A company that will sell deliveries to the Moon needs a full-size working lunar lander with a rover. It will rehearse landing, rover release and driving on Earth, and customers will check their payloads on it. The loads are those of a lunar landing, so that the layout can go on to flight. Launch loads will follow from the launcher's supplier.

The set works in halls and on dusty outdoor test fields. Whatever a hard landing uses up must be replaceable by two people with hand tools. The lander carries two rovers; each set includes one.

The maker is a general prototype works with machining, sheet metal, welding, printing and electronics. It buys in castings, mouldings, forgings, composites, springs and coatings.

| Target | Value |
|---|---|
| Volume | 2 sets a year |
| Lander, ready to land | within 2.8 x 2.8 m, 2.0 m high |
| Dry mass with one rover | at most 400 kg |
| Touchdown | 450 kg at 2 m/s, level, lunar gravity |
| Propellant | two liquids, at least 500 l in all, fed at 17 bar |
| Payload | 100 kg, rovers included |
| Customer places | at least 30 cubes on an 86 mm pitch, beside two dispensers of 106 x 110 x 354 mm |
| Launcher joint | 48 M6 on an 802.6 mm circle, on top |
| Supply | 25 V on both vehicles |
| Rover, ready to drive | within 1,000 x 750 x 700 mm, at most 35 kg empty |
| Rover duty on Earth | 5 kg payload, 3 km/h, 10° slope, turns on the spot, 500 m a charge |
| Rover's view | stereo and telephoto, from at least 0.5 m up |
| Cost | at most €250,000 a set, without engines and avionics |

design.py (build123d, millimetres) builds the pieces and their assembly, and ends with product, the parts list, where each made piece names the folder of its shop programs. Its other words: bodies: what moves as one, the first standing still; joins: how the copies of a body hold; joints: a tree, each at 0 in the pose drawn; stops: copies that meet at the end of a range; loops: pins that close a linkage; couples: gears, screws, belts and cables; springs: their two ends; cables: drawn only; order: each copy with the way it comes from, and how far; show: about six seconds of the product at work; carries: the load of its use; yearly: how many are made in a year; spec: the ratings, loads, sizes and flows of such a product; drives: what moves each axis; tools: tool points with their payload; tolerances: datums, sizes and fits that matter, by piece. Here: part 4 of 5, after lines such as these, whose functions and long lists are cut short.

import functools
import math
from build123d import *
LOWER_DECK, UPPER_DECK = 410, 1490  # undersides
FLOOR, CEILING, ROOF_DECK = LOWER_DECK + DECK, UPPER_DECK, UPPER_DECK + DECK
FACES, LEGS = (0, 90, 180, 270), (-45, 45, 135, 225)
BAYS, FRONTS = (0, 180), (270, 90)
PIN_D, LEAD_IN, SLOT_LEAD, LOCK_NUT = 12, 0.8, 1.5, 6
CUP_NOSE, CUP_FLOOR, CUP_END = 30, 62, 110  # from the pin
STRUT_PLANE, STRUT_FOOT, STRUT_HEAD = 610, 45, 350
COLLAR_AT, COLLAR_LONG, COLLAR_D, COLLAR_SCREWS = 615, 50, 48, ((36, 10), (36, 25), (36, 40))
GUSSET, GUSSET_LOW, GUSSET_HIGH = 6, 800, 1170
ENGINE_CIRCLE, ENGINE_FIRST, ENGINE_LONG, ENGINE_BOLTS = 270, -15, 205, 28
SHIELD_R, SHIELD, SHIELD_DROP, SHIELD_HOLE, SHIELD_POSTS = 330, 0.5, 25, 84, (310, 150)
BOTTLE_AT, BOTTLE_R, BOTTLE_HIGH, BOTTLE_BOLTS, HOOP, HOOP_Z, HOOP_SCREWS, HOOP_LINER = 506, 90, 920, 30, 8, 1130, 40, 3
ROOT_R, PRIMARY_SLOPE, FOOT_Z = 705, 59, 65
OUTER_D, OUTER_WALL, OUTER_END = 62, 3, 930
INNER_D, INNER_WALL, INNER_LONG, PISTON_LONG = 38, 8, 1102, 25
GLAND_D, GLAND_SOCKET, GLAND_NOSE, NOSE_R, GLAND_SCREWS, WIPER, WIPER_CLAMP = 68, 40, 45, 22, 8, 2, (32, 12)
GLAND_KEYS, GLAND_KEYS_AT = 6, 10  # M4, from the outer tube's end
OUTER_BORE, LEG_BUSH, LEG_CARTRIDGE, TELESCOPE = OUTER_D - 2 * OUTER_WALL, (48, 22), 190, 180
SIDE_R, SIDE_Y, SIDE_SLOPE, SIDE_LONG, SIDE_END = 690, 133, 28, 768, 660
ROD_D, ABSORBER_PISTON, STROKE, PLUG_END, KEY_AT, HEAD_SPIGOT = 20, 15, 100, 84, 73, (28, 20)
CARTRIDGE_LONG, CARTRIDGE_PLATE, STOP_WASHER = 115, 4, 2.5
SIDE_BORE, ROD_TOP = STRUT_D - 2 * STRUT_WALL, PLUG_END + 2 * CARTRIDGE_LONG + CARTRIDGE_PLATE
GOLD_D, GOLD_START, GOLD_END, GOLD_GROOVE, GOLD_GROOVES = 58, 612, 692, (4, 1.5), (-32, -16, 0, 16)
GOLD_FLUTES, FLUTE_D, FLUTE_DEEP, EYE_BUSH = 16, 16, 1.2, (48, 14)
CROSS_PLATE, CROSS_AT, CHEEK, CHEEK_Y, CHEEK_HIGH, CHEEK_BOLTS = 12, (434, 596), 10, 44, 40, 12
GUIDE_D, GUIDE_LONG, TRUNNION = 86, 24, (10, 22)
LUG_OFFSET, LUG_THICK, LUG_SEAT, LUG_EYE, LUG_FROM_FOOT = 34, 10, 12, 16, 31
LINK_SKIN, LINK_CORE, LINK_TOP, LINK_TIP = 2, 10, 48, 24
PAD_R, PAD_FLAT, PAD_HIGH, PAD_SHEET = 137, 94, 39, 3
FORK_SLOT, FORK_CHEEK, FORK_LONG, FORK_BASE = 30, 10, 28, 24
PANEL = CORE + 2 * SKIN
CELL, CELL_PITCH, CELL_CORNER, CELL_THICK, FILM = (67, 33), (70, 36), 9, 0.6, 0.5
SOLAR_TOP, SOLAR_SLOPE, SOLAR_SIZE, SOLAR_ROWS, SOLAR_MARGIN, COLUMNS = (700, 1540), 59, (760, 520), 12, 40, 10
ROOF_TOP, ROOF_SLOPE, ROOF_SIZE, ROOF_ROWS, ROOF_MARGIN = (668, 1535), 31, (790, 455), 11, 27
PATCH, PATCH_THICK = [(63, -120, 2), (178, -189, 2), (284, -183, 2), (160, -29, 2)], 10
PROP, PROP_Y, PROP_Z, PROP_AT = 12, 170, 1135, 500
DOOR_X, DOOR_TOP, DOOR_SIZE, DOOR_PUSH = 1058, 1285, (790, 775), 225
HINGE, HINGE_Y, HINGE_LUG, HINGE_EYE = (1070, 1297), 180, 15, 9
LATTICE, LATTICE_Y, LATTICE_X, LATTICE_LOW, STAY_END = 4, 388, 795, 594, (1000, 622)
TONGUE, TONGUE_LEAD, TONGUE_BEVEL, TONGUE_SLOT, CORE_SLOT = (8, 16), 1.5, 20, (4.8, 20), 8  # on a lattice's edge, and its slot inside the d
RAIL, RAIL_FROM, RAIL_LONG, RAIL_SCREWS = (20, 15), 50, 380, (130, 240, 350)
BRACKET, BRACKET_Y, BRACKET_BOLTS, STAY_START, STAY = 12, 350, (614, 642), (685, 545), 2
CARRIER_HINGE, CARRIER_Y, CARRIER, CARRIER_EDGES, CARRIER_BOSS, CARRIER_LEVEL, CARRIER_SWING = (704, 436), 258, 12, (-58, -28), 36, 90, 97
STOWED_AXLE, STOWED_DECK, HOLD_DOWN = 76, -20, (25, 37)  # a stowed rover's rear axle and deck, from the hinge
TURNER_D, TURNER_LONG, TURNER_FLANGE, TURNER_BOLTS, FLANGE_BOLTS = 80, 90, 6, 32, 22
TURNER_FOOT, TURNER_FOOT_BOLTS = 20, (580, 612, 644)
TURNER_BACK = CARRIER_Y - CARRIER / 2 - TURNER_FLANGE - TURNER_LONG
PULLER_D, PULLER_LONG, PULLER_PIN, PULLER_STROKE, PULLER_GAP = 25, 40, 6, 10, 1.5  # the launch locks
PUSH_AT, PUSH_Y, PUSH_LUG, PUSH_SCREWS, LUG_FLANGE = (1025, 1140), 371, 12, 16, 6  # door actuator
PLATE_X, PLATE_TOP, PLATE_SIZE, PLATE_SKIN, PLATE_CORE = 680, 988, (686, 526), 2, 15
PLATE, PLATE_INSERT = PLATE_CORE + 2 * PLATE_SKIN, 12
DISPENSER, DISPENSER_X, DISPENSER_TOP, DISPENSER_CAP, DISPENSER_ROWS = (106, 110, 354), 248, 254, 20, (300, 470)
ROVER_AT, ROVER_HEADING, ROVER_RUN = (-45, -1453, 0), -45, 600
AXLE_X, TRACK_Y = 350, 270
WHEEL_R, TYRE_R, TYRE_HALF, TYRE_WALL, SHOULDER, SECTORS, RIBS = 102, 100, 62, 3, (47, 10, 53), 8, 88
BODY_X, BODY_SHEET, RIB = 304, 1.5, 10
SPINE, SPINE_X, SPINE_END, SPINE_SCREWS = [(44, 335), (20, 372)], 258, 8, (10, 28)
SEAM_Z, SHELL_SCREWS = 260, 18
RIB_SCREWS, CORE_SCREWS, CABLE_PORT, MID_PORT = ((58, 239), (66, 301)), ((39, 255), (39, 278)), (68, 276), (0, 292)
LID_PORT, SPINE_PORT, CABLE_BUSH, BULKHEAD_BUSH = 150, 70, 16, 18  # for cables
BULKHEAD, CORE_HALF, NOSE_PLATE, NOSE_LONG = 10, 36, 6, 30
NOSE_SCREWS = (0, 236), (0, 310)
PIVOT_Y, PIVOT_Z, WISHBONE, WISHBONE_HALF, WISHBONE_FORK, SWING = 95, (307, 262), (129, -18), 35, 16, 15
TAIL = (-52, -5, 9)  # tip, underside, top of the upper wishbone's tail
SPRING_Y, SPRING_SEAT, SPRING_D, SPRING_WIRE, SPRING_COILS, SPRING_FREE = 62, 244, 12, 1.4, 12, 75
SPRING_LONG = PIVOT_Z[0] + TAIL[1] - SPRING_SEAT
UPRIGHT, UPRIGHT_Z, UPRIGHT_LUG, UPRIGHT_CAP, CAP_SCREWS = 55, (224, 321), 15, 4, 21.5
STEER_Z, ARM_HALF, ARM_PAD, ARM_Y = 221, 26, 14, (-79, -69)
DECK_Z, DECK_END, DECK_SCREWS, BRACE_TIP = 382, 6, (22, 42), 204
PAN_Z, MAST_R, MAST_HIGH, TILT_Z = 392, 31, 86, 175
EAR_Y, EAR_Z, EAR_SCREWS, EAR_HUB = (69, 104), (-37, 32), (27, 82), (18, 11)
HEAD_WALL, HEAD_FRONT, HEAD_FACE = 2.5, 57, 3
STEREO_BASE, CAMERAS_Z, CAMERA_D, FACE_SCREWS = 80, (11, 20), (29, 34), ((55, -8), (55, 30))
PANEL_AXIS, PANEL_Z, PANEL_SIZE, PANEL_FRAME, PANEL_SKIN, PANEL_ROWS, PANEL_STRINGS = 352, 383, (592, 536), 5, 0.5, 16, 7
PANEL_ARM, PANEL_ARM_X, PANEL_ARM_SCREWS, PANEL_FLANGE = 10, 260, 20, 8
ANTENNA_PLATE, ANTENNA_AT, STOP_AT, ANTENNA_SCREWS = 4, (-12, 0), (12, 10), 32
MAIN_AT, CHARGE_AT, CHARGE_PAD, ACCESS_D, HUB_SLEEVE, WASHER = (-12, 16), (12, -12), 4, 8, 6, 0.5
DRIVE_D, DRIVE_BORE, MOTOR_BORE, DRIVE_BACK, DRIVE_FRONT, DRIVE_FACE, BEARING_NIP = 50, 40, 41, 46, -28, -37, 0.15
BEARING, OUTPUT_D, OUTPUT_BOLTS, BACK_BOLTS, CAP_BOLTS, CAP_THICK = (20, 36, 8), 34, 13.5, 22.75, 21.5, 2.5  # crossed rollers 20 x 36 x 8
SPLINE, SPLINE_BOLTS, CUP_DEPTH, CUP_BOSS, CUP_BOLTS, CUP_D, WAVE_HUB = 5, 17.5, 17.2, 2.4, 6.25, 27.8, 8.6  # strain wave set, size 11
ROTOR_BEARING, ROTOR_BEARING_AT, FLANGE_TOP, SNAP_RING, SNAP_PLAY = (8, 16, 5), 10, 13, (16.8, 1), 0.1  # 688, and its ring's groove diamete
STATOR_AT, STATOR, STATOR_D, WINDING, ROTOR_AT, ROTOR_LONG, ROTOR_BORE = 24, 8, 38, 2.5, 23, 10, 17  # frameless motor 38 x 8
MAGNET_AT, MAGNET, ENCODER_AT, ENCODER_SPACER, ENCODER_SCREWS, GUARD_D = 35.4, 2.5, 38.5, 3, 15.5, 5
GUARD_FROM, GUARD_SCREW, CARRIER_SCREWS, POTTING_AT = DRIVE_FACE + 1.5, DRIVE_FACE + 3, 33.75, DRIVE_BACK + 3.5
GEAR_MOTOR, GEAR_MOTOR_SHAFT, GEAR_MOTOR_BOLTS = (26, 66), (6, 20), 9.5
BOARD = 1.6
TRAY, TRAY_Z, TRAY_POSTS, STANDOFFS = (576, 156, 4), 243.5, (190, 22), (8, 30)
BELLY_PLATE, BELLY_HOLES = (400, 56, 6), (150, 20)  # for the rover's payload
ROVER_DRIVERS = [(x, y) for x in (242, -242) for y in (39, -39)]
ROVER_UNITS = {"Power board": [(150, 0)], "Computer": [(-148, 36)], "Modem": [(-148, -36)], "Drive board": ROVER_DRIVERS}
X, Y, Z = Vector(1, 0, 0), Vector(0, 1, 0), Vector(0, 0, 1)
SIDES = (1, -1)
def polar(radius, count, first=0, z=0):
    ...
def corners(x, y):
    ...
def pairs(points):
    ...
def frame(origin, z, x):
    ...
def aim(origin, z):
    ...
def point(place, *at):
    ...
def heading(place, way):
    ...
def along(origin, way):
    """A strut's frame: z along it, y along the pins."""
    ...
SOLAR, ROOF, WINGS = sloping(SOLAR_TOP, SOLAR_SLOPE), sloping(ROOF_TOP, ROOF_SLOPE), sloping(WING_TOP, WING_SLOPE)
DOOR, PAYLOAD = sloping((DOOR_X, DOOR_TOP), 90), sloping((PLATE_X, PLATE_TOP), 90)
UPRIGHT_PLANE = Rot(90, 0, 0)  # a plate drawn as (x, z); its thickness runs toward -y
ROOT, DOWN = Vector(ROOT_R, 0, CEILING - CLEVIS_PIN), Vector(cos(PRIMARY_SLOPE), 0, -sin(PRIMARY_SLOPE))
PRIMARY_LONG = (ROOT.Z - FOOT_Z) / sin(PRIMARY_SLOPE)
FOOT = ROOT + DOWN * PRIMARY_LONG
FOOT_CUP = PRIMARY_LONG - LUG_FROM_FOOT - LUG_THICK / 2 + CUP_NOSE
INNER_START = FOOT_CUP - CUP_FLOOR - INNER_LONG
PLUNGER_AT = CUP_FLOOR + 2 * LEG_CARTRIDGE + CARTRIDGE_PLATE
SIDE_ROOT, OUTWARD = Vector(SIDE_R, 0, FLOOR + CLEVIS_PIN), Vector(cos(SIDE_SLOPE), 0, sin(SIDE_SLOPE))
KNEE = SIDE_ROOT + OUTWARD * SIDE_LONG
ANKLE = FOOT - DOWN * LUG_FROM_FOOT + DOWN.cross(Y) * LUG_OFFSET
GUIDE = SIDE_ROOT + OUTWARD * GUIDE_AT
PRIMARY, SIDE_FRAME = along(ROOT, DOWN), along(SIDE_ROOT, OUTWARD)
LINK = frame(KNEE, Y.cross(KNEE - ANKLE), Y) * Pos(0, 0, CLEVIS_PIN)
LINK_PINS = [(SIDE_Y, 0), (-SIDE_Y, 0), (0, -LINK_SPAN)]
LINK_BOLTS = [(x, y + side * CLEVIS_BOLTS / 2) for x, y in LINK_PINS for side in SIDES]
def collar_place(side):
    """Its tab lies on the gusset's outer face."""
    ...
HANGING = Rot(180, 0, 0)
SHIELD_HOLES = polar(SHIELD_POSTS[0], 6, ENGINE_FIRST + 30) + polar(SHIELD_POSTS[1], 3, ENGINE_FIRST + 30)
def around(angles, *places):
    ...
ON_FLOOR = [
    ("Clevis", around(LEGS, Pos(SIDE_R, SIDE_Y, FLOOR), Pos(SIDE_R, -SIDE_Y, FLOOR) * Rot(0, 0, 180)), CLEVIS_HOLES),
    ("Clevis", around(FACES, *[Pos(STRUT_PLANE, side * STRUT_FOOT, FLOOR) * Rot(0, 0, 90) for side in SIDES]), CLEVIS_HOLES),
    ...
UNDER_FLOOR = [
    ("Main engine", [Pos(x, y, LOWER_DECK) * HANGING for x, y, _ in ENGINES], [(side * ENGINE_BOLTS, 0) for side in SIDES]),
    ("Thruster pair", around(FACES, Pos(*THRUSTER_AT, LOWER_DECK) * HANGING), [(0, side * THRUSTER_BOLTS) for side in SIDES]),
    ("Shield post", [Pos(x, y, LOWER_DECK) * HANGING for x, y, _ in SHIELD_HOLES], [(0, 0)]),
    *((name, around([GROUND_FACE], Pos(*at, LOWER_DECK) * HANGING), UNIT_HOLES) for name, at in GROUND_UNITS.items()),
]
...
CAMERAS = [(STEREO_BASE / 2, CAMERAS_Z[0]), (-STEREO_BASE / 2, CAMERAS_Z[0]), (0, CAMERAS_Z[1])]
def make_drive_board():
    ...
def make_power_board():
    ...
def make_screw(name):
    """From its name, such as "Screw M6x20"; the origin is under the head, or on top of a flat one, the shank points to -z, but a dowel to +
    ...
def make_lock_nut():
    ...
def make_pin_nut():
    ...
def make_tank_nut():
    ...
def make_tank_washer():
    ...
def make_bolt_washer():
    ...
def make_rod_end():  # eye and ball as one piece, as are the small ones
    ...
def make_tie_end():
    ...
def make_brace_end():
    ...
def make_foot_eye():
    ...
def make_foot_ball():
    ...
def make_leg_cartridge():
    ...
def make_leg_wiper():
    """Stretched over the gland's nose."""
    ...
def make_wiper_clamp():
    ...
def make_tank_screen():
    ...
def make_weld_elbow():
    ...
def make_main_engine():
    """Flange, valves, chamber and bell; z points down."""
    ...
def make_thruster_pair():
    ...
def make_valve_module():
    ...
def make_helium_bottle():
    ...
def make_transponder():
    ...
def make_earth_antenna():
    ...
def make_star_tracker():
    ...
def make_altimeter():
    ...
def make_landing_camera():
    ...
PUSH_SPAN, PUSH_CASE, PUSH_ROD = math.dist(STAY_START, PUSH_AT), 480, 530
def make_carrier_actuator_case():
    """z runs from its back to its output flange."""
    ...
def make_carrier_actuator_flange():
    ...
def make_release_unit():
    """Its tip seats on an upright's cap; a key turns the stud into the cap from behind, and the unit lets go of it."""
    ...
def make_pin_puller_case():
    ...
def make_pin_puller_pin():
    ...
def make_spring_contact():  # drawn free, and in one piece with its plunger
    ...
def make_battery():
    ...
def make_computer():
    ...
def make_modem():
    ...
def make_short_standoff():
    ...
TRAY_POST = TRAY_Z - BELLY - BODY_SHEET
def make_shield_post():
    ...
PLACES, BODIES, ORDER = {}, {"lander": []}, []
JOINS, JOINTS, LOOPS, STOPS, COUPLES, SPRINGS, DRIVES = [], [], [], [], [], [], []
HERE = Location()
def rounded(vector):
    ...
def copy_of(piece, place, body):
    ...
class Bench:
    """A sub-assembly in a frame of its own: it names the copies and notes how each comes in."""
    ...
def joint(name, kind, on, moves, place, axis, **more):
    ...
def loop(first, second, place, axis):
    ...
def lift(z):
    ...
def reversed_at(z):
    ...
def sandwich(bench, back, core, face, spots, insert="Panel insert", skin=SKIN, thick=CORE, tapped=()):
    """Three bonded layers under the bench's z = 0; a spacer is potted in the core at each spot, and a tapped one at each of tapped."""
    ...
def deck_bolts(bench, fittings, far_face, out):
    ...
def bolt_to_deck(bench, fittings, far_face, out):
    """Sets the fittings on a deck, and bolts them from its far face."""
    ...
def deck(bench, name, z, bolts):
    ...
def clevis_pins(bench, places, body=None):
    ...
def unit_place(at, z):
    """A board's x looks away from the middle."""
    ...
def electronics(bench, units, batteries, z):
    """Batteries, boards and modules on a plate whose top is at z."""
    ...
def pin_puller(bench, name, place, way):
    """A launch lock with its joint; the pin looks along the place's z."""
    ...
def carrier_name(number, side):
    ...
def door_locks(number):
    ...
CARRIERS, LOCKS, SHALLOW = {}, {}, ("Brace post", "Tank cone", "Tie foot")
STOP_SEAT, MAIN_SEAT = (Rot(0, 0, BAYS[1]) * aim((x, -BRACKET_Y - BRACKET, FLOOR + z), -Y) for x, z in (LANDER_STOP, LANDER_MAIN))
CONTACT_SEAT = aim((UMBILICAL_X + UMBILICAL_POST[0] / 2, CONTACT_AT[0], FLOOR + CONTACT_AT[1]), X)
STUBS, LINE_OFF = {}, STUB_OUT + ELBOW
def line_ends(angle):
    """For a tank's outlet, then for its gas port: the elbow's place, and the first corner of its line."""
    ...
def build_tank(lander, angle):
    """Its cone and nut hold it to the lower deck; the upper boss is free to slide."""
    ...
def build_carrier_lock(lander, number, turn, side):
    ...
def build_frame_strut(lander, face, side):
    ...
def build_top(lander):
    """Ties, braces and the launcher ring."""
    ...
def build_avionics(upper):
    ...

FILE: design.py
def build_leg(lander, number, angle):
    leg, turn = f"leg {number}", Rot(0, 0, angle)
    outer, inner, guide, sides, rods, link_, pad_ = (f"{leg} {part}" for part in ("outer", "inner", "guide", "side frame", "rods", "link", "pad"))

    piston = Bench(f"{leg} inner tube", turn * PRIMARY, inner)
    inner_tube = piston.put("Inner tube", lift(INNER_START))
    stop_ring = piston.put("Leg piston", lift(OUTER_END - PISTON_LONG), -Z, 500, on=inner_tube)
    leg_plunger = piston.put("Leg plunger", lift(PLUNGER_AT), -Z, on=inner_tube)
    primary = Bench(leg, turn * PRIMARY, outer)
    outer_tube = primary.put("Outer tube", lift(CUP_FLOOR))
    ring = primary.put("Guide ring", lift((GUIDE - ROOT).length), Z, 120, body=guide)
    primary.put("Dowel 10x22", [aim((0, side * (CHEEK_Y + CHEEK - TRUNNION[1]), (GUIDE - ROOT).length), Y * side) for side in SIDES], travel=15, on=ring, by="press", body=guide)
    primary.put("Primary cup", HERE, -Z, on=outer_tube)
    top_end = Bench(f"{leg} top end", primary.place, outer)
    top_end.put("Rod end")
    top_end.put("Lock nut", lift(CUP_NOSE - LOCK_NUT), travel=40)  # keeps the outer tube from turning on the stud
    primary.take(top_end, -Z, 30)
    for piece, at in (("Leg cartridge", CUP_FLOOR), ("Leg plate", CUP_FLOOR + LEG_CARTRIDGE), ("Leg cartridge", PLUNGER_AT - LEG_CARTRIDGE)):
        leg_cartridge = primary.put(piece, lift(at), Z, OUTER_END)
    primary.take(piston, Z, 500)
    mouth = Bench(f"{leg} gland", turn * PRIMARY * lift(OUTER_END), outer)
    gland = mouth.put("Leg gland")
    leg_bush = mouth.put("Leg bush", HERE, -Z, 70)
    for side in SIDES:
        mouth.screws("Screw M8x12", [(0, side * GLAND_D / 2, GLAND_SCREWS)], Y * side)
    wiper = mouth.put("Leg wiper", HERE, Z, 30, on=gland, by="press")
    mouth.put("Wiper clamp", lift(WIPER_CLAMP[0]), Z, 30, on=wiper, by="clamp")
    primary.take(mouth, Z, 700)
    for x, y, _ in polar(GLAND_D / 2, GLAND_KEYS):
        primary.screws("Button screw M4x6", [(x, y, OUTER_END - GLAND_KEYS_AT)], (x, y, 0))
    primary.put("Foot cup", reversed_at(FOOT_CUP), -Z, on=inner_tube, body=inner)
    primary.put("Foot lug", lift(PRIMARY_LONG - LUG_FROM_FOOT) * Rot(0, 0, 180), body=inner)
    primary.put("Lock nut", lift(PRIMARY_LONG - LUG_FROM_FOOT + LUG_THICK / 2), body=inner)
    primary.unit([("Foot eye", inner), ("Foot ball", pad_)], reversed_at(PRIMARY_LONG), -Z, 45)

    primary.place, primary.body = turn * SIDE_FRAME, sides
    for side, y in ((1, CHEEK_Y), (-1, -CHEEK_Y - CHEEK)):
        primary.put("Guide cheek", frame((0, y, CROSS_AT[0] + CROSS_PLATE), Y, Z), Z * side)
    bushes = {side: [] for side in SIDES}
    for side, at, face in ((-1, CROSS_AT[0], CROSS_AT[0]), (1, CROSS_AT[1], CROSS_AT[1] + CROSS_PLATE)):
        plate = primary.put("Cross plate", frame((0, 0, at), Z, Y * side), Z * side)
        primary.bolts("Screw M6x25", at_height(corners(CHEEK_BOLTS, CHEEK_Y + CHEEK / 2), face), Z * side)
        for way in SIDES:
            bushes[way].append(primary.put("Eye bush", Pos(0, way * SIDE_Y, at + (CROSS_PLATE - EYE_BUSH[1]) / 2), Z * side, 20, on=plate))
    for side in SIDES:
        strut = Bench(f"{leg} side tube {side}", turn * SIDE_FRAME * Pos(0, side * SIDE_Y, 0), sides)
        side_tube = strut.put("Side tube", lift(PLUG_END))
        strut.put("Absorber sleeve", HERE, -Z, on=side_tube)
        primary.take(strut, -Z, 260)
        JOINS.extend([bush, side_tube, "glue"] for bush in bushes[side])
        knee = Bench(f"{leg} knee {side}", strut.place, sides)
        knee.put("Knee head", lift(GOLD_END), on=knee.put("Gold collar", lift(SIDE_END), on=side_tube))
        knee.put("Rod end", reversed_at(SIDE_LONG), -Z, 30)
        primary.take(knee, Z, 60)
        absorber = Bench(f"{leg} absorber {side}", strut.place, rods)
        absorber.put("Absorber rod", lift(CUP_NOSE))
        plunger = absorber.put("Absorber piston", lift(ROD_TOP))
        absorber.screws("Screw M8x30", [(0, 0, ROD_TOP + ABSORBER_PISTON)], Z)
        cartridge = absorber.put("Crush cartridge", lift(ROD_TOP - CARTRIDGE_LONG), -Z, 300, body=sides)
        absorber.put("Cartridge plate", lift(PLUG_END + CARTRIDGE_LONG), -Z, 190, body=sides)
        absorber.put("Crush cartridge", lift(PLUG_END), -Z, 190, body=sides)
        plug_ = absorber.put("Absorber gland", HERE, -Z, body=sides)
        stud = Bench(f"{leg} root end {side}", strut.place, rods)
        stud.put("Rod end")
        stud.put("Lock nut", lift(CUP_NOSE - STOP_WASHER - LOCK_NUT), travel=40)
        washer = stud.put("Stop washer", lift(CUP_NOSE - STOP_WASHER), travel=40)
        absorber.take(stud, -Z, 30)
        primary.take(absorber, -Z, 300)
        for x, y, _ in polar(SIDE_BORE / 2 - 0.05, 4):
            primary.screws("Screw M4x8", [(x, y + side * SIDE_Y, KEY_AT)], (x, y, 0))
    primary.place = turn
    lander.take(primary, X, 120)
    clevis_pins(lander, [turn * Pos(ROOT_R, 0, CEILING) * HANGING, turn * Pos(SIDE_R, SIDE_Y, FLOOR), turn * Pos(SIDE_R, -SIDE_Y, FLOOR) * Rot(0, 0, 180)])

    link = Bench(link_, turn * LINK, link_)
    skin = link.put("Link skin")
    core = link.put("Link core", lift(LINK_SKIN), on=skin)
    link.put("Link sleeve", [Pos(x, y, LINK_SKIN) for x, y in LINK_BOLTS], on=core)
    link.put("Link skin", lift(LINK_SKIN + LINK_CORE), on=core)
    forks = [frame((x, y, 0), -Z, Y if x < 0 else -Y) for x, y in LINK_PINS]
    link.put("Clevis", forks)
    link.bolts("Screw M6x25", at_height(LINK_BOLTS, LINK_CORE + 2 * LINK_SKIN), Z)
    lander.take(link, Z, 80)
    clevis_pins(lander, [link.place * fork for fork in forks], link_)

    foot = Bench(pad_, turn * Pos(FOOT.X, 0, 0), pad_)
    foot.put("Pad fork", lift(PAD_SHEET), on=foot.put("Footpad"), by="weld")  # TIG
    lander.take(foot, X, 200)
    lander.screws("Screw M10x50", [(0, -FORK_SLOT / 2 - FORK_CHEEK, FOOT_Z)], -Y, foot.place, pad_)

    # A pad that the ground holds goes straight up: the primary strut crushes its cartridges at 3 kN, and draws the side tubes off their rods at 2 kN each.
    joint(f"{leg} root", "hinge", "lander", outer, turn * Pos(ROOT), Y)
    joint(f"{leg} telescope", "slide", outer, inner, turn * PRIMARY * lift(OUTER_END), -Z, range=[0, TELESCOPE], holds_by=[leg_cartridge, leg_plunger])
    joint(f"{leg} guide", "slide", outer, guide, turn * PRIMARY * lift((GUIDE - ROOT).length), -Z)
    joint(f"{leg} side root", "hinge", "lander", rods, turn * Pos(SIDE_ROOT), -Y)
    joint(f"{leg} stroke", "slide", rods, sides, turn * SIDE_FRAME * Pos(0, SIDE_Y, CUP_FLOOR), Z, range=[0, STROKE], holds_by=[cartridge, plunger])
    joint(f"{leg} knee", "hinge", sides, link_, turn * Pos(KNEE), Y)
    joint(f"{leg} pad", "ball", inner, pad_, turn * Pos(FOOT), Z, slack=True)  # free through 20 degrees and more each way
    loop(link_, inner, turn * Pos(ANKLE), Y)
    loop(guide, sides, turn * Pos(GUIDE), Y)
    for name, pair in (("telescope", [stop_ring, leg_bush]), ("stroke", [washer, plug_])):
        STOPS.append({"joint": f"{leg} {name}", "at": 0, "between": pair})


def solar_panel(bench, name, holes, film_, string, margin):
    face = sandwich(bench, f"{name} skin", f"{name} core", f"{name} skin", holes)
    bench.put("Lead sleeve", Pos(*LEAD_HOLE, -PANEL), -Z, on=face[0])
    sheet = bench.put(film_, Pos(0, -margin, 0), on=face[2])
    bench.put(string, [Pos((k - COLUMNS / 2) * CELL_PITCH[0], -margin, FILM) for k in range(1, COLUMNS, 2)], on=sheet)
    return face


def build_carrier(lander, number, turn, side):
    """The hold-downs keep a stowed rover's four uprights at their bump stops, where a jig has pressed them; its head is turned to the rear."""
    # Once the locks are drawn, the arms swing it out until it is level, 100 mm over the ground less what the legs have sunk, and let it go; they lift again, and it drives out under them.
    # On Earth this is tried without the rover's payload. The swing beyond level is for a lander that stands on a slope.
    name, (x, z) = carrier_name(number, side), CARRIER_HINGE
    foot, seat = Bench(f"{name} drive", turn), frame((x, side * TURNER_BACK, z), Y * side, X)
    foot.put("Carrier bracket", Pos(0, side * (TURNER_BACK - TURNER_FOOT / 2) - TURNER_FOOT / 2, FLOOR))
    motor = foot.unit([("Carrier actuator case", "lander"), ("Carrier actuator flange", name)], seat)
    foot.screws("Screw M5x30", at_height(TURNER_HOLES, -TURNER_FOOT), -Z, seat)
    lander.take(foot, Z, 100)
    lander.screws("Screw M6x60", [(bolt, side * (TURNER_BACK - TURNER_FOOT / 2), LOWER_DECK) for bolt in TURNER_FOOT_BOLTS], -Z, turn)
    arm = Bench(name, turn * Pos(x, 0, z), name)
    blade = arm.put("Carrier arm", Pos(0, side * CARRIER_Y + CARRIER / 2, 0) * UPRIGHT_PLANE)
    arm.put("Release unit", [aim((CARRIER_EDGES[1], side * CARRIER_Y, up), X) for up in HOLD_DOWNS], travel=15)
    arm.put("Back blanket", frame((CARRIER_EDGES[0] - FILM * (side > 0), 0, 0), X * side, Y * side), Z * -side, on=blade)
    lander.take(arm, X, 150)
    lander.steps[-1]["aside"] = LOCKS[f"{name} lock"]
    lander.screws("Screw M6x20", at_height(FLANGE_HOLES, TURNER_LONG + TURNER_FLANGE + CARRIER), Z, turn * seat, name)
    joint(name, "hinge", "lander", name, turn * seat * lift(TURNER_LONG), Z * side, range=[0, CARRIER_SWING], after={**door_locks(number), f"door {number} actuator": DOOR_PUSH, f"{name} lock": PULLER_STROKE})
    DRIVES.append({"joint": name, "by": motor, "rated": 78, "peak": 156, "speed": 10, "brake": True})
    CARRIERS[name] = blade, point(arm.place, STOWED_DECK + 160, side * CARRIER_Y, STOWED_AXLE + AXLE_X)


def build_bay(lander, number, turn):
    roof = Bench(f"roof {number}", turn * ROOF)
    under = solar_panel(roof, "Roof", ROOF_HOLES, "Roof film", "Roof string", ROOF_MARGIN)[0]
    rail_y = LATTICE_Y - FILM - RAIL[0] / 2
    roof.put("Bay rail", [frame((side * rail_y, -RAIL_FROM, -PANEL - RAIL[1] / 2), -Y, X) for side in SIDES], -Y, on=under)
    roof.place = turn
    for side in SIDES:
        roof.put("Roof hinge", Pos(0, side * (HINGE_Y - HINGE_LUG / 2) + HINGE_LUG / 2, 0) * UPRIGHT_PLANE, Y)
    roof.screws("Screw M4x20", at_height(ROOF_HOLES[len(CLEAT_HOLES):], -PANEL), -Z, ROOF)
    lander.take(roof, heading(ROOF, Z), 80)
    lander.screws("Button screw M4x20", at_height(CLEAT_HOLES, 0), Z, turn * ROOF)

    door_, case, rod = f"door {number}", f"door {number} actuator case", f"door {number} actuator rod"
    door = Bench(door_, turn * DOOR, door_)
    sandwich(door, "Door liner", "Door core", "Door skin", DOOR_HINGE_HOLES, tapped=DOOR_LUG_HOLES)
    door.place = turn
    for side in SIDES:
        door.put("Door hinge", Pos(0, side * DOOR_HINGE_HOLES[0][0] + HINGE_LUG / 2, 0) * UPRIGHT_PLANE, X)
    door.screws("Screw M4x20", at_height(DOOR_HINGE_HOLES, -PANEL), -Z, DOOR)
    door.put("Push lug", Pos(0, PUSH_LUG_Y + PUSH_LUG / 2, 0) * UPRIGHT_PLANE, -X)
    door.put("Door catch", [Pos(0, side * CATCH_Y + PUSH_LUG / 2, 0) * UPRIGHT_PLANE for side in SIDES], -X)
    door.screws("Screw M4x16", at_height(DOOR_LUG_HOLES, -PANEL - LUG_FLANGE), -Z, DOOR)
    lander.take(door, X, 80)
    for side in SIDES:
        lander.screws("Shoulder screw 8x16", [(HINGE[0], side * (HINGE_Y + 16), HINGE[1])], Y * side, turn)
        lander.put("Stay post", turn * aim((STAY_START[0], side * (BRACKET_Y + BRACKET), STAY_START[1]), Y * side), travel=35)
    push = turn * along(Vector(STAY_START[0], PUSH_Y, STAY_START[1]), Vector(PUSH_AT[0] - STAY_START[0], 0, PUSH_AT[1] - STAY_START[1]).normalized())
    motor = [copy_of("Door actuator case", push, case), copy_of("Door actuator rod", push * lift(PUSH_SPAN), rod)]
    lander.step(motor, heading(turn, Y), 40)
    lander.screws("Shoulder screw 8x16", [(PUSH_AT[0], PUSH_Y + 8, PUSH_AT[1])], Y, turn, door_)

    for side, lock in zip(SIDES, door_locks(number)):
        plane = lambda y, thick: turn * Pos(0, side * (y + thick / 2) + thick / 2, 0) * UPRIGHT_PLANE
        pin_puller(lander, lock, turn * aim((STAY_END[0], side * (LATTICE_Y - FILM), STAY_END[1]), Y * -side), -Z)
        blanket = lander.put("Bay blanket", plane(LATTICE_Y - FILM, FILM), Z * -side, 20)
        lattice = lander.put("Bay lattice", plane(LATTICE_Y, LATTICE), on=blanket)
        lander.steps[-1] = {"put": [lattice], "path": [rounded(heading(turn, -X * (TONGUE[0] + 1))), rounded(heading(turn, Y * side * 20))]}
        lander.screws("Button screw M4x16", [(x, side * (LATTICE_Y + LATTICE), z) for x, z in RAIL_HOLES], Y * side, turn)
        slope = math.degrees(math.atan2(STAY_END[1] - STAY_START[1], STAY_END[0] - STAY_START[0]))
        lander.put("Bay stay", plane(LATTICE_Y + LATTICE, STAY) * Pos(*STAY_START) * Rot(0, 0, slope), Z * -side, 20)
        for name, (x, z) in (("Screw M6x45", STAY_START), ("Screw M6x16", STAY_END)):
            lander.screws(name, [(x, side * (LATTICE_Y + LATTICE + STAY), z)], Y * side, turn)
    for side in SIDES:
        top = turn * Rot(0, 0, -side * 45) * WINGS
        wing = Bench(f"wing {number} {side}", top if side > 0 else top * reversed_at(-PANEL))
        layers = sandwich(wing, "Wing skin", "Wing core", "Wing skin", WING_HOLES)
        wing.put("Lead sleeve", Pos(*PATCH_LEAD, -PANEL) if side > 0 else Pos(*PATCH_LEAD) * HANGING, -Z, on=layers[1 - side])
        wing.put("Patch antenna", HERE if side > 0 else lift(-PANEL - PATCH_THICK), Z * side, on=layers[1 + side])
        lander.take(wing, Z * side, 60)
        lander.screws("Button screw M4x20", [(side * x, y, 0) for x, y in WING_HOLES], Z, top)

    joint(door_, "hinge", "lander", door_, turn * Pos(HINGE[0], 0, HINGE[1]), -Y)
    joint(f"{door_} actuator pivot", "hinge", "lander", case, push, Y)
    joint(f"{door_} actuator", "slide", case, rod, push * lift(PUSH_CASE), Z, range=[0, DOOR_PUSH], after=door_locks(number))
    loop(rod, door_, push * lift(PUSH_SPAN), Y)
    DRIVES.append({"joint": f"{door_} actuator", "by": motor, "rated": 400, "peak": 600, "speed": 12, "brake": True})  # its screw is the brake: it locks itself


def build_front(lander, number, turn):
    """Payload plate and solar panel; the near plate carries the payloads."""
    plate = Bench(f"payload plate {number}", turn * PAYLOAD)
    inserts = PLACE_SCREWS + DISPENSER_SCREWS + FOOT_HOLES + SPACER_HOLES
    back = sandwich(plate, "Payload back", "Payload core", "Payload face", inserts, "Plate insert", PLATE_SKIN, PLATE_CORE)[0]
    plate.put("Payload socket", [Pos(x + SOCKET_X, y, PLATE_SKIN - PLATE) for x, y in SLOTS], on=back)
    if number == 1:
        for x, y in CUBE_SLOTS:
            plate.put("Cube frame", Pos(x, y, 0), travel=100, on=plate.put("Cube core", Pos(x, y, 0)))
        plate.screws("Tapping screw 4.2x32", at_height(CUBE_SCREWS, -PLATE), -Z)
        for side in SIDES:
            plate.unit([("Dispenser body", "lander"), ("Dispenser ends", "lander")], Pos(side * DISPENSER_X, -DISPENSER_TOP, 0))
        plate.screws("Screw M4x25", at_height(DISPENSER_SCREWS, -PLATE), -Z)
    lander.put("Plate spacer", [turn * PAYLOAD * Pos(x, y, -PLATE - PLATE_SPACER) for x, y in SPACER_HOLES])
    lander.take(plate, Z, 80)
    lander.bolts("Screw M6x75", at_height(SPACER_HOLES, 0), Z, plate.place)
    lander.screws("Screw M4x25", at_height(FOOT_HOLES, 0), Z, plate.place)
    panel = Bench(f"solar panel {number}", turn * SOLAR)
    solar_panel(panel, "Solar", SOLAR_HOLES, "Solar film", "Solar string", SOLAR_MARGIN)
    lander.take(panel, Z, 80)
    lander.screws("Button screw M4x20", at_height(SOLAR_HOLES, 0), Z, panel.place)


def build_lander():
    lander = Bench("lander")
    deck(lander, "Lower", LOWER_DECK, LOWER_BOLTS)
    bolt_to_deck(lander, UNDER_FLOOR[:1], FLOOR, Z)
    bolt_to_deck(lander, [f for f in ON_FLOOR if f[0] not in ("Carrier bracket", "Helium bottle", "Tank cone")], LOWER_DECK, -Z)
    lander.put("Spring contact", around(BAYS, CONTACT_SEAT), travel=25)
    bolt_to_deck(lander, UNDER_FLOOR[1:], FLOOR, Z)
    for face in FACES:
        for side in SIDES:
            build_frame_strut(lander, face, side)
    clevis_pins(lander, ON_FLOOR[1][1])
    bolt_to_deck(lander, [f for f in ON_FLOOR if f[0] == "Helium bottle"], LOWER_DECK, -Z)
    for face in FACES:
        turn = Rot(0, 0, face)
        lander.put("Gusset" if face in FRONTS else "Bay gusset", turn * frame((STRUT_PLANE - GUSSET / 2, 0, 0), X, Y), -Z, 10)
        for side in SIDES:
            lander.screws("Screw M4x12", [(x, GUSSET / 2 + 6, z) for x, z in COLLAR_SCREWS], Y, turn * collar_place(side))
        if face in FRONTS:
            lander.put("Panel prop", [turn * Pos(0, side * PROP_Y + PROP / 2, 0) * UPRIGHT_PLANE for side in SIDES], X)
            lander.screws("Screw M4x16", [(STRUT_PLANE - GUSSET / 2, side * PROP_Y, PROP_Z) for side in SIDES], -X, turn)
            hoop = Bench(f"hoop {face}", turn * Pos(BOTTLE_AT, 0, HOOP_Z - HOOP / 2))
            hoop.put("Hoop liner", travel=15, on=hoop.put("Bottle hoop"))
            lander.take(hoop, Z, 280)
            lander.screws("Screw M4x12", [(STRUT_PLANE + GUSSET / 2, side * HOOP_SCREWS, HOOP_Z) for side in SIDES], X, turn)
        else:
            for side in SIDES:
                build_carrier_lock(lander, BAYS.index(face) + 1, turn, side)
    for angle in LEGS:
        build_tank(lander, angle)
    deck_bolts(lander, [f for f in ON_FLOOR if f[0] == "Tank cone"], LOWER_DECK, -Z)
    upper = Bench("upper deck")
    deck(upper, "Upper", UPPER_DECK, UPPER_BOLTS)
    bolt_to_deck(upper, UNDER_CEILING, ROOF_DECK, Z)
    for step in upper.steps:
        if "cleat" in step["put"][0]:
            step["from"] = [0, 0, -1]
    bolt_to_deck(upper, ON_ROOF_DECK[:-1], CEILING, -Z)
    build_avionics(upper)
    lander.take(upper, Z, 150)
    clevis_pins(lander, UNDER_CEILING[1][1])
    for angle in LEGS:
        for (place, _), stub in zip(line_ends(angle), STUBS[angle]):
            lander.put("Weld elbow", place, -Z, 20, on=stub, by="weld")  # orbital TIG, as are the lines
    lander.put("Heat shield", lift(LOWER_DECK - SHIELD_DROP - SHIELD), -Z, ENGINE_LONG)
    lander.screws("Button screw M6x8", at_height(SHIELD_HOLES, LOWER_DECK - SHIELD_DROP - SHIELD), -Z)
    build_top(lander)
    for number, face in enumerate(BAYS, 1):
        for side in SIDES:
            build_carrier(lander, number, Rot(0, 0, face), side)
    for number, angle in enumerate(LEGS, 1):
        build_leg(lander, number, angle)
    lander.put("Stop switch", STOP_SEAT, travel=25)
    lander.put("Main switch", MAIN_SEAT, travel=25)
    for number, face in enumerate(BAYS, 1):
        build_bay(lander, number, Rot(0, 0, face))
    for number, face in enumerate(FRONTS, 1):
        build_front(lander, number, Rot(0, 0, face))
    return lander


def build_drive(name, place, fixed, moving, ratio, limits=None):
    """A drive cartridge with its joint; place is the circular spline's seat, and the output looks along its -z."""
    rotor_, kind = f"{name} rotor", "Wheel" if ratio == 50 else "Steering"
    drive = Bench(f"{name} drive", place, fixed)
    drive.put("Drive housing")
    rings = drive.unit([("Output bearing outer", fixed), ("Output bearing inner", moving)], lift(DRIVE_FRONT), -Z, 15)
    cap = Bench(f"{name} cap", place * lift(DRIVE_FRONT), fixed)
    cap.put("Lip seal", lift(-SEAL_WIDE), Z, 15, on=cap.put("Bearing cap"), by="press")
    drive.take(cap, -Z, 15)
    drive.screws("Screw M2.5x8", at_height(CAP_HOLES, DRIVE_FRONT - CAP_THICK), -Z)
    drive.put("Output shaft", HERE, -Z, 30, on=rings[1], by="press", body=moving)
    drive.put("Bearing ring", lift(BEARING_TOP), Z, 75, body=moving)
    cup_ = drive.put(f"{kind} flexspline", HERE, Z, 75, body=moving)
    drive.put("Cup washer", lift(CUP_BOSS - CUP_DEPTH), Z, 75, body=moving)
    drive.screws("Screw M2.5x12", at_height(CUP_HOLES, CUP_BOSS - CUP_DEPTH + 1), Z, body=moving)
    drive.put(f"{kind} circular spline", HERE, Z, 55)

    motor, spinning = Bench(f"{name} motor", place, fixed), Bench(rotor_, place, rotor_)
    flange = motor.put("Motor flange")
    rings = [motor.unit([("Rotor bearing outer", fixed), ("Rotor bearing inner", rotor_)], lift(ROTOR_BEARING_AT + k * ROTOR_BEARING[2]), Z, 20) for k in (0, 1)]
    motor.put("Snap ring", lift(ROTOR_SHOULDER), Z, 10, on=flange, by="snap")
    spindle = spinning.put("Rotor shaft")
    rotor = spinning.put("Motor rotor", lift(ROTOR_AT), -Z, 40, on=spindle)
    motor.take(spinning, Z, 30)
    JOINS.extend([ring, seat, "press"] for pair in rings for ring, seat in zip(pair, (flange, spindle)))
    wave = motor.put(f"{kind} wave generator", HERE, -Z, 15, on=spindle, by="press", body=rotor_)
    drive.take(motor, Z, 55)
    drive.screws("Screw M2.5x18", at_height(SPLINE_HOLES, FLANGE_TOP), Z)

    guard = Bench(f"{name} guard", place, moving)  # set screws hold it and the encoder carrier, so that the cartridge comes apart
    guard.put("Output magnet", lift(MAGNET_AT), Z, 15, on=guard.put("Guard tube", lift(GUARD_FROM)))
    drive.take(guard, Z, 90)
    drive.put("Set screw M3x6", aim(GUARD_WAY * (GUARD_D / 2 + 6) + Z * GUARD_SCREW, GUARD_WAY), travel=20, body=moving)
    encoder = Bench(f"{name} encoder", place, fixed)
    stator = encoder.put("Motor stator", lift(STATOR_AT), -Z, 20, on=encoder.put("Encoder carrier"))
    encoder.put("Board spacer", [Pos(x, y, ENCODER_AT) for x, y, _ in ENCODER_HOLES], Z, 15)
    encoder.put("Encoder board", lift(ENCODER_TOP - BOARD), Z, 15)
    encoder.screws("Screw M2x8", at_height(ENCODER_HOLES, ENCODER_TOP), Z)
    drive.take(encoder, Z, 35)
    drive.screws("Set screw M3x6", [(0.2 - DRIVE_D / 2, 0, CARRIER_SCREWS)], -X)
    drive.screws("Set screw M3x4", [(0, MOTOR_BORE / 2 - 0.015 + 4, CARRIER_SCREWS)], Y)

    CARTRIDGES[name] = place, fixed
    way = Z if heading(place, Z).Z > 0.5 or heading(place, Z).dot(heading(ROVER, Y)) > 0.5 else -Z
    joint(name, "hinge", fixed, moving, place * lift(DRIVE_FRONT + BEARING[2] / 2), way, **({"range": limits} if limits else {}))
    joint(rotor_, "hinge", fixed, rotor_, place * lift(ROTOR_BEARING_AT + ROTOR_BEARING[2]), way)
    COUPLES.append({"follows": rotor_, "drive": name, "ratio": -ratio, "between": [wave, cup_], "unit": True})
    DRIVES.append({"joint": name, "by": [stator, rotor], **({"rated": 3.5, "peak": 8.3, "speed": 570} if ratio == 50 else {"rated": 5, "peak": 11, "speed": 30})})  # the reducer's ratings
    return drive


ROVER = Pos(ROVER_AT) * Rot(0, 0, ROVER_HEADING)
CROSSWISE = frame((0, 0, 0), X, Y)  # a plate drawn as (y, z); its thickness runs toward +x
CORNERS, CARTRIDGES = {}, {}


def hub_screws(bench, face, body):
    """Through the sleeves of a nylon hub, into a drive's output face."""
    bench.put("Hub washer", [face * Pos(x, y, HUB_SLEEVE) for x, y, _ in OUTPUT_HOLES], travel=20, body=body)
    bench.screws("Screw M3x12", at_height(OUTPUT_HOLES, HUB_SLEEVE + WASHER), Z, face, body)

def build_corner(axle, name, place, front):
    """place has its y outward from the middle of the axle; front is the way to the nose in it."""
    upper, lower, upright_, arm_, wheel_ = (f"{name} {part}" for part in ("upper wishbone", "lower wishbone", "upright", "wheel arm", "tyre"))
    CORNERS[name] = place, front
    corner, kingpin = Bench(f"{name} corner", place, upright_), Pos(0, TRACK_Y, 0)
    housing = corner.put("Upright", kingpin)
    corner.take(build_drive(f"{name} steering", place * kingpin * lift(STEER_Z - DRIVE_FACE), upright_, arm_, 100, [-185, 185]), -Z, 100)
    corner.screws("Screw M2.5x8", at_height(BACK_HOLES, STEER_BACK + 3), Z, kingpin)
    corner.pour("Upright potting", kingpin * frame((0, -UPRIGHT / 2, CABLE_Z), -Y, X), housing)
    corner.put("Upright cap", kingpin * lift(UPRIGHT_Z[1]))
    corner.screws("Set screw M4x4", [(*HOLD_DOWN_AT, UPRIGHT_Z[1] + UPRIGHT_CAP)], Z, kingpin)
    corner.screws("Flat screw M3x10", at_height(corners(CAP_SCREWS, CAP_SCREWS), UPRIGHT_Z[1] + UPRIGHT_CAP), Z, kingpin)
    for piece, body, z in (("Lower wishbone", lower, PIVOT_Z[1]), ("Upper wishbone", upper, PIVOT_Z[0])):
        bone = Bench(body, place * Pos(0, PIVOT_Y, z), body)
        link = bone.put(piece)
        bone.put("Pivot bush", [aim((side * WISHBONE_HALF, 0, 0), X * -side) for side in SIDES] + [aim((side * WISHBONE_FORK, *WISHBONE), X * side) for side in SIDES], -Z, 12, on=link, by="press")
        if body == upper:
            tail = link
            bone.screws("Screw M5x12", [(0, SPRING_Y - PIVOT_Y, TAIL[1])], -Z)
            springs = [bone.put(coil, Pos(0, SPRING_Y - PIVOT_Y, SPRING_SEAT - z), -Z, 70, body="rover") for coil in ("Suspension spring", "Helper spring")]
        corner.take(bone, -Y, 60)
        corner.put("Dowel 8x70", aim((-WISHBONE_HALF, PIVOT_Y + WISHBONE[0], z + WISHBONE[1]), X), Z, 75, on=housing, by="press")
    corner.body = arm_
    arm = corner.put("Wheel arm", kingpin * lift(STEER_Z), -Z)
    corner.screws("Flat screw M3x20", at_height(OUTPUT_HOLES, STEER_Z - ARM_PAD), -Z, kingpin)
    hub = kingpin * frame((0, 0, WHEEL_R), Y, X)
    corner.take(build_drive(f"{name} wheel", place * hub * lift(ARM_Y[1] + DRIVE_BACK) * HANGING, arm_, wheel_, 50), -Z, 100)
    corner.screws("Screw M2.5x16", at_height(BACK_HOLES, ARM_Y[0]), -Z, hub)
    corner.put("Hub cap", hub * reversed_at(ARM_Y[0]), travel=15, on=arm)  # on tape that peels off
    corner.pour("Groove potting", kingpin * Pos(0, ARM_Y[0], WHEEL_R + 16), arm)
    wheel = Bench(wheel_, place * hub, wheel_)
    half = wheel.put("Outer wheel")
    wheel.put("Hub sleeve", [Pos(x, y, HUB_Z) for x, y, _ in OUTPUT_HOLES], travel=25, on=half)
    wheel.put("Inner wheel", HANGING, on=half)
    corner.take(wheel, Z, 120)
    hub_screws(corner, hub * lift(HUB_Z), wheel_)
    axle.take(corner, front, 120)
    axle.screws("Set screw M6x16", [(0, SPRING_Y, SPRING_SEAT - 10)], -Z, axle.place.inverse() * place)

    joint(f"{name} suspension", "hinge", "rover", upper, place * Pos(0, PIVOT_Y, PIVOT_Z[0]), X, range=[-SWING, SWING])
    joint(lower, "hinge", "rover", lower, place * Pos(0, PIVOT_Y, PIVOT_Z[1]), X)
    joint(upright_, "hinge", upper, upright_, place * Pos(0, PIVOT_Y + WISHBONE[0], PIN_Z[0]), X)
    loop(upright_, lower, place * Pos(0, PIVOT_Y + WISHBONE[0], PIN_Z[1]), X)
    SPRINGS.extend({"copy": spring, "from": ["rover", rounded(point(place, 0, SPRING_Y, SPRING_SEAT))], "to": [upper, rounded(point(place, 0, SPRING_Y, SPRING_SEAT + SPRING_LONG))]} for spring in springs)
    STOPS.extend({"joint": f"{name} suspension", "at": side * SWING, "between": [tail, f"Axle block-{len(PLACES['Axle block'])}"]} for side in SIDES)


def build_axle(rover, end, turn):
    axle = Bench(f"{end} axle", ROVER * turn * Pos(AXLE_X, 0, 0), "rover")
    back = -CORE_HALF - BULKHEAD
    plate = axle.put("Bulkhead", Pos(back, 0, 0) * CROSSWISE)
    axle.put("Dowel 8x90", [aim((back, y, z), X) for y, z in PIVOTS], on=plate, by="press")
    axle.put("Bulkhead bush", [aim((-CORE_HALF, y, z), X) for y, z in pairs([CABLE_PORT])] + [aim((back, *MID_PORT), -X)], travel=15, on=plate)
    core = axle.put("Axle block", HERE, X, 100)
    axle.screws("Screw M5x20", [(back, y, z) for y, z in pairs(CORE_SCREWS)], -X)
    if end == "front":
        seat = lift(PAN_Z + DRIVE_FACE) * HANGING
        axle.take(build_drive("pan", axle.place * seat, "rover", "mast", 100, [-185, 185]), -Z, 100)
        axle.pour("Pan potting", seat * lift(POTTING_AT), core)
        axle.screws("Set screw M5x10", [(DRIVE_D / 2 + 10, 0, z) for z in PAN_CLAMPS], X)
    left, right = ("left", "right") if end == "front" else ("right", "left")
    build_corner(axle, f"{end} {left}", axle.place, X)
    build_corner(axle, f"{end} {right}", axle.place * Rot(0, 0, 180), -X)
    face = Pos(CORE_HALF, 0, 0) * CROSSWISE
    axle.put("Nose plate", face)
    axle.screws("Screw M5x16", at_height(pairs(CORE_SCREWS), NOSE_PLATE), Z, face)
    nose = axle.put("Nose", face * lift(NOSE_PLATE))
    axle.screws("Screw M3x12", at_height(NOSE_SCREWS, NOSE_PLATE + 6), Z, face)
    for piece in ("Nose trim", "Nose panel"):
        axle.put(piece, face * lift(NOSE_PLATE + NOSE_LONG - 3), on=nose)  # on tape that peels off, over the nose's screws
    rover.take(axle, X, 80)
    rover.screws("Screw M4x20", [(BODY_X - RIB, y, z) for y, z in pairs(RIB_SCREWS)], -X, turn)


def gear_motor(bench, name, seat, fixed, moving, case_on, grip, limits, speed, flat=0):
    """seat is the motor's face; the shaft's flat looks so many degrees from its x."""
    parts = [copy_of("Gear motor case", bench.place * seat, case_on), copy_of("Gear motor shaft", bench.place * seat * Rot(0, 0, flat), moving if case_on == fixed else fixed)]
    bench.step(parts, heading(bench.place * seat, -Z), 30)
    DRIVES.append({"joint": name, "by": parts if case_on == fixed else parts[::-1], "rated": 2, "peak": 4, "speed": speed})
    joint(name, "hinge", fixed, moving, bench.place * seat, Z, range=limits)
    return [(x, y, grip) for x, y, _ in polar(GEAR_MOTOR_BOLTS, 2, 90)]


def build_head(rover):
    base = Pos(AXLE_X, 0, PAN_Z)
    mast = Bench("mast", ROVER * base, "mast")
    mast.put("Hub sleeve", [Pos(at) for at in OUTPUT_HOLES], -Z, 15, on=mast.put("Mast"))
    rover.take(mast, Z, 60)
    hub_screws(rover, base, "mast")
    head = Bench("head", ROVER * base * lift(TILT_Z), "head")
    shell_ = head.put("Head shell")
    seat = frame((0, -MOTOR_SEAT, 0), -Y, -Z)
    spots = gear_motor(head, "tilt", seat, "mast", "head", "head", HEAD_SIDE - MOTOR_SEAT, [-35, 35], 20)
    head.steps[-1] = {"put": head.steps[-1]["put"], "path": [rounded(heading(head.place, Y * 30)), rounded(heading(head.place, X * 90))]}
    head.screws("Button screw M3x12", spots, Z, seat)
    head.put("Dowel 8x24", aim((0, HEAD_SIDE - 11, 0), Y), on=shell_)
    cameras = Bench("cameras", head.place * Pos(HEAD_FRONT, 0, 0) * CROSSWISE, "head")
    face = cameras.put("Head face")
    cameras.put("Stereo camera", [Pos(*at) for at in CAMERAS[:2]], -Z, on=face)
    cameras.put("Telephoto camera", Pos(*CAMERAS[2]), -Z, on=face)
    head.take(cameras, Z, 60)
    head.screws("Tapping screw 2.9x9.5", [(HEAD_FRONT + HEAD_FACE, y, z) for y, z in pairs(FACE_SCREWS)], X)
    bush = head.put("Pivot bush", aim((0, EAR_Y[0], 0), Y), travel=20, body="mast")
    head.put("Left ear", HERE, Y, 30, on=bush, body="mast")
    right = Bench("right ear", head.place, "mast")
    hub = frame((0, -EAR_Y[0], 0), -Y, -Z)
    right.put("Ear hub", hub, -Z, 15, on=right.put("Right ear"))
    head.take(right, -Y, 30)
    head.put("Set screw M4x6", hub * aim((GEAR_MOTOR_SHAFT[0] / 2 - 0.5 + 6, 0, EAR_HUB[1] / 2), X), travel=40, body="mast")
    rover.take(head, Z, 60)
    for hole in at_height(EAR_HOLES, EAR_FOOT - 6):
        rover.screws("Tapping screw 2.9x13", [hole], -Z, base, "mast")


def build_rover():
    rover, ends = Bench("rover", ROVER, "rover"), (("front", HERE), ("rear", Rot(0, 0, 180)))
    rover.put("Body tub")
    rover.put("Body rib", [turn * Pos(BODY_X - RIB, 0, 0) * CROSSWISE for _, turn in ends], Y, 130)
    rover.screws("Button screw M3x8", at_height(corners(RIB_X, SHELL_SCREWS), BELLY), -Z)
    for end, turn in ends:
        build_axle(rover, end, turn)

    tray, top = Bench("tray", ROVER, "rover"), TRAY_Z + TRAY[2]
    tray.put("Equipment tray", lift(TRAY_Z))
    tray.put("Tray post", [Pos(x, y, TRAY_Z - TRAY_POST) for x, y in corners(*TRAY_POSTS)], -Z)
    tray.screws("Button screw M4x10", at_height(corners(*TRAY_POSTS), top), Z)
    electronics(tray, ROVER_UNITS, [(0, 0)], top)
    stacked, first = {"Drive board": ROVER_DRIVERS[::2]}, top + STANDOFFS[0] + BOARD
    tray.screws("Screw M3x6", at_height([hole for hole in unit_holes(ROVER_UNITS) if hole not in unit_holes(stacked)], first), Z)
    tray.put("Tall standoff", [Pos(x, y, first) for x, y in unit_holes(stacked)], travel=12)
    tray.put("Drive board", [unit_place(at, first + STANDOFFS[1]) for at in stacked["Drive board"]])
    tray.screws("Screw M3x6", at_height(unit_holes(stacked), first + STANDOFFS[1] + BOARD), Z)
    rover.take(tray, Z, 180)
    rover.put("Belly plate", lift(BELLY - BELLY_PLATE[2]), -Z)
    rover.screws("Button screw M4x16", at_height(corners(*TRAY_POSTS), BELLY - BELLY_PLATE[2]), -Z)

    lid = Bench("lid", ROVER, "rover")
    sheet = lid.put("Body lid")
    lid.put("Cable bush", Pos(LID_PORT, 0, BACK), on=sheet)
    for _, turn in ends:
        plate = lid.put("Spine end", turn * Pos(SPINE_X - SPINE_END, 0, 0) * CROSSWISE, Y)
        lid.put("Panel bush", turn * aim((SPINE_X - SPINE_END, 0, PANEL_AXIS), X), travel=15, on=plate, by="press")
    lid.screws("Button screw M3x8", at_height(corners(SPINE_END_X, SPINE_SCREWS[1]), BACK - BODY_SHEET), -Z)
    seat = frame((SPINE_X - SPINE_END, 0, PANEL_AXIS), X, -Z)
    lid.screws("Button screw M3x12", gear_motor(lid, "panel", seat, "rover", "panel", "rover", SPINE_END, [-45, 45], 5, 90), Z, seat)
    lid.put("Cable bush", Pos(SPINE_PORT, 0, SPINE[1][1]), on=lid.put("Body spine"))
    lid.screws("Button screw M3x8", at_height(corners(SPINE_END_X, SPINE_SCREWS[0]), SPINE[1][1]), Z)
    lid.put("Dowel 6x20", aim((SPINE_END - SPINE_X, 0, PANEL_AXIS), -X), travel=25, body="panel")
    for (_, turn), tip in zip(ends, (GEAR_MOTOR_SHAFT[0] / 2 - 0.5, GEAR_MOTOR_SHAFT[0] / 2)):
        place = turn * Pos(PANEL_ARM_X, 0, PANEL_AXIS) * CROSSWISE
        lid.put("Panel arm", place, travel=15, body="panel")
        lid.screws("Set screw M4x8", [(tip + 8, 0, PANEL_ARM / 2)], X, place, "panel")
    panel, face = Bench("panel", ROVER * lift(PANEL_Z + PANEL_FRAME), "panel"), PANEL_SKIN + FILM
    skin = panel.put("Panel skin", on=panel.put("Panel frame", lift(-PANEL_FRAME)))
    film_ = panel.put("Panel film", lift(PANEL_SKIN), on=skin)
    panel.put("Panel lead bush", reversed_at(0), travel=15, on=skin)
    panel.put("Rover string", [Pos(PANEL_ROWS * CELL_PITCH[1] / 2, (k - PANEL_STRINGS // 2) * (CELL_PITCH[0] + 2), face) * Rot(0, 0, -90) for k in range(PANEL_STRINGS)], on=film_)
    lid.take(panel, Z, 60)
    lid.put("Screw M3x12", [aim((x, y, PANEL_Z - PANEL_FLANGE), -Z) for x, y in PANEL_HOLES], travel=70, body="panel")
    lid.put("Blind grommet", [Pos(x, y, BACK - BODY_SHEET) for x, y in PANEL_HOLES], -Z, 10)
    rover.take(lid, Z, 180)
    rover.screws("Button screw M3x8", at_height(corners(RIB_X, SHELL_SCREWS), BACK), Z)
    for x, y, z in SEAM_SCREWS:
        rover.screws("Button screw M3x10", [(x, y, z)], (0, y, 0))
    for _, turn in ends:
        rover.put("Deck end", turn * Pos(AXLE_X, 0, DECK_Z))
        rover.screws("Flat screw M4x12", at_height(DECK_HOLES, DECK_END), Z, turn * Pos(AXLE_X, 0, DECK_Z))
    stern = Rot(0, 0, 180) * Pos(AXLE_X, 0, DECK_Z + DECK_END)
    rover.put("Antenna plate", stern)
    rover.screws("Button screw M3x10", at_height(ANTENNA_HOLES, ANTENNA_PLATE), Z, stern)
    for piece, at in (("Rod antenna", ANTENNA_AT), ("Stop switch", STOP_AT), ("Main switch", MAIN_AT), ("Charging pad", CHARGE_AT)):
        rover.put(piece, stern * Pos(*at, ANTENNA_PLATE))
    build_head(rover)
    JOINTS.insert(0, {"name": "rover run", "type": "slide", "on": "lander", "moves": "rover", "at": list(ROVER_AT), "axis": rounded(heading(ROVER, X)), "range": [0, ROVER_RUN], "loose": True})  # it rolls free on the floor, with no tie to the lander
    return rover


site = build_lander()
site.take(build_rover(), X, 300)
ORDER.extend(site.steps)


def copies(shape, name):
    return [place * shape for place in PLACES[name]]


if __name__ == "__main__":
    assembly = Compound(children=[
        *copies(make_lower_deck_skin(), "Lower deck skin"),  # Lower deck skin
        *copies(make_lower_deck_core(), "Lower deck core"),  # Lower deck core
        *copies(make_deck_sleeve(), "Deck sleeve"),  # Deck sleeve
        *copies(make_main_engine(), "Main engine"),  # Main engine
        *copies(make_screw("Screw M6x60"), "Screw M6x60"),  # Screw M6x60
        *copies(make_clevis(), "Clevis"),  # Clevis
        *copies(make_bay_bracket(), "Bay bracket"),  # Bay bracket
        *copies(make_plate_foot(), "Plate foot"),  # Plate foot
        *copies(make_valve_module(), "Valve module"),  # Valve module
        *copies(make_umbilical_post(), "Umbilical post"),  # Umbilical post
        *copies(make_hard_point(), "Hard point"),  # Hard point
        *copies(make_spring_contact(), "Spring contact"),  # Spring contact
        *copies(make_thruster_pair(), "Thruster pair"),  # Thruster pair
        *copies(make_shield_post(), "Shield post"),  # Shield post
        *copies(make_altimeter(), "Altimeter"),  # Altimeter
        *copies(make_landing_camera(), "Landing camera"),  # Landing camera
        *copies(make_frame_strut(), "Frame strut"),  # Frame strut
        *copies(make_strut_collar(), "Strut collar"),  # Strut collar
        *copies(make_strut_cup(), "Strut cup"),  # Strut cup
        *copies(make_rod_end(), "Rod end"),  # Rod end
        *copies(make_screw("Shoulder screw 12x25"), "Shoulder screw 12x25"),  # Shoulder screw 12x25
        *copies(make_pin_nut(), "Pin nut"),  # Pin nut
        *copies(make_helium_bottle(), "Helium bottle"),  # Helium bottle
        *copies(make_bay_gusset(), "Bay gusset"),  # Bay gusset
        *copies(make_screw("Screw M4x12"), "Screw M4x12"),  # Screw M4x12
        *copies(make_lock_bracket(), "Lock bracket"),  # Lock bracket
        *copies(make_pin_puller_case(), "Pin puller case"),  # Pin puller case
        *copies(make_pin_puller_pin(), "Pin puller pin"),  # Pin puller pin
        *copies(make_screw("Screw M6x20"), "Screw M6x20"),  # Screw M6x20
        *copies(make_screw("Screw M6x16"), "Screw M6x16"),  # Screw M6x16
        *copies(make_gusset(), "Gusset"),  # Gusset
        *copies(make_panel_prop(), "Panel prop"),  # Panel prop
        *copies(make_screw("Screw M4x16"), "Screw M4x16"),  # Screw M4x16
        *copies(make_bottle_hoop(), "Bottle hoop"),  # Bottle hoop
        *copies(make_hoop_liner(), "Hoop liner"),  # Hoop liner
        *copies(make_tank_shell(), "Tank shell"),  # Tank shell
        *copies(make_slosh_baffle(), "Slosh baffle"),  # Slosh baffle
        *copies(make_tank_vane(), "Tank vane"),  # Tank vane
        *copies(make_tank_dome(), "Tank dome"),  # Tank dome
        *copies(make_tank_boss(), "Tank boss"),  # Tank boss
        *copies(make_tank_screen(), "Tank screen"),  # Tank screen
        *copies(make_tank_stub(), "Tank stub"),  # Tank stub
        *copies(make_tank_shim(), "Tank shim"),  # Tank shim
        *copies(make_tank_cone(), "Tank cone"),  # Tank cone
        *copies(make_tank_washer(), "Tank washer"),  # Tank washer
        *copies(make_tank_nut(), "Tank nut"),  # Tank nut
        *copies(make_screw("Screw M6x55"), "Screw M6x55"),  # Screw M6x55
        *copies(make_upper_deck_skin(), "Upper deck skin"),  # Upper deck skin
        *copies(make_upper_deck_core(), "Upper deck core"),  # Upper deck core
        *copies(make_solar_cleat(), "Solar cleat"),  # Solar cleat
        *copies(make_roof_cleat(), "Roof cleat"),  # Roof cleat
        *copies(make_wing_cleat(), "Wing cleat"),  # Wing cleat
        *copies(make_tie_foot(), "Tie foot"),  # Tie foot
        *copies(make_brace_post(), "Brace post"),  # Brace post
        *copies(make_transponder(), "Transponder"),  # Transponder
        *copies(make_earth_antenna(), "Earth antenna"),  # Earth antenna
        *copies(make_star_tracker(), "Star tracker"),  # Star tracker
        *copies(make_case_base(), "Case base"),  # Case base
        *copies(make_case_end(), "Case end"),  # Case end
        *copies(make_screw("Flat screw M4x12"), "Flat screw M4x12"),  # Flat screw M4x12
        *copies(make_battery(), "Battery"),  # Battery
        *copies(make_screw("Screw M4x8"), "Screw M4x8"),  # Screw M4x8
        *copies(make_short_standoff(), "Short standoff"),  # Short standoff
        *copies(make_power_board(), "Power board"),  # Power board
        *copies(make_computer(), "Computer"),  # Computer
        *copies(make_modem(), "Modem"),  # Modem
        *copies(make_drive_board(), "Drive board"),  # Drive board
        *copies(make_screw("Screw M3x6"), "Screw M3x6"),  # Screw M3x6
        *copies(make_case_cover(), "Case cover"),  # Case cover
        *copies(make_screw("Button screw M4x8"), "Button screw M4x8"),  # Button screw M4x8
        *copies(make_weld_elbow(), "Weld elbow"),  # Weld elbow
        *copies(make_heat_shield(), "Heat shield"),  # Heat shield
        *copies(make_screw("Button screw M6x8"), "Button screw M6x8"),  # Button screw M6x8
        *copies(make_ring_tie(), "Ring tie"),  # Ring tie
        *copies(make_tie_end(), "Tie end"),  # Tie end
        *copies(make_top_ring(), "Top ring"),  # Top ring
        *copies(make_screw("Screw M6x25"), "Screw M6x25"),  # Screw M6x25
        *copies(make_ring_brace(), "Ring brace"),  # Ring brace
        *copies(make_brace_end(), "Brace end"),  # Brace end
        *copies(make_carrier_bracket(), "Carrier bracket"),  # Carrier bracket
        *copies(make_carrier_actuator_case(), "Carrier actuator case"),  # Carrier actuator case
        *copies(make_carrier_actuator_flange(), "Carrier actuator flange"),  # Carrier actuator flange
        *copies(make_screw("Screw M5x30"), "Screw M5x30"),  # Screw M5x30
        *copies(make_carrier_arm(), "Carrier arm"),  # Carrier arm
        *copies(make_release_unit(), "Release unit"),  # Release unit
        *copies(make_back_blanket(), "Back blanket"),  # Back blanket
        *copies(make_inner_tube(), "Inner tube"),  # Inner tube
        *copies(make_leg_piston(), "Leg piston"),  # Leg piston
        *copies(make_leg_plunger(), "Leg plunger"),  # Leg plunger
        *copies(make_outer_tube(), "Outer tube"),  # Outer tube
        *copies(make_guide_ring(), "Guide ring"),  # Guide ring
        *copies(make_screw("Dowel 10x22"), "Dowel 10x22"),  # Dowel 10x22
        *copies(make_primary_cup(), "Primary cup"),  # Primary cup
        *copies(make_leg_cartridge(), "Leg cartridge"),  # Leg cartridge
        *copies(make_leg_plate(), "Leg plate"),  # Leg plate
        *copies(make_leg_gland(), "Leg gland"),  # Leg gland
        *copies(make_leg_bush(), "Leg bush"),  # Leg bush
        *copies(make_screw("Screw M8x12"), "Screw M8x12"),  # Screw M8x12
        *copies(make_leg_wiper(), "Leg wiper"),  # Leg wiper
        *copies(make_wiper_clamp(), "Wiper clamp"),  # Wiper clamp
        *copies(make_screw("Button screw M4x6"), "Button screw M4x6"),  # Button screw M4x6
        *copies(make_foot_cup(), "Foot cup"),  # Foot cup
        *copies(make_foot_lug(), "Foot lug"),  # Foot lug
        *copies(make_lock_nut(), "Lock nut"),  # Lock nut
        *copies(make_foot_eye(), "Foot eye"),  # Foot eye
        *copies(make_foot_ball(), "Foot ball"),  # Foot ball
        *copies(make_guide_cheek(), "Guide cheek"),  # Guide cheek
        *copies(make_cross_plate(), "Cross plate"),  # Cross plate
        *copies(make_bolt_washer(), "Bolt washer"),  # Bolt washer
        *copies(make_eye_bush(), "Eye bush"),  # Eye bush
        *copies(make_side_tube(), "Side tube"),  # Side tube
        *copies(make_absorber_sleeve(), "Absorber sleeve"),  # Absorber sleeve
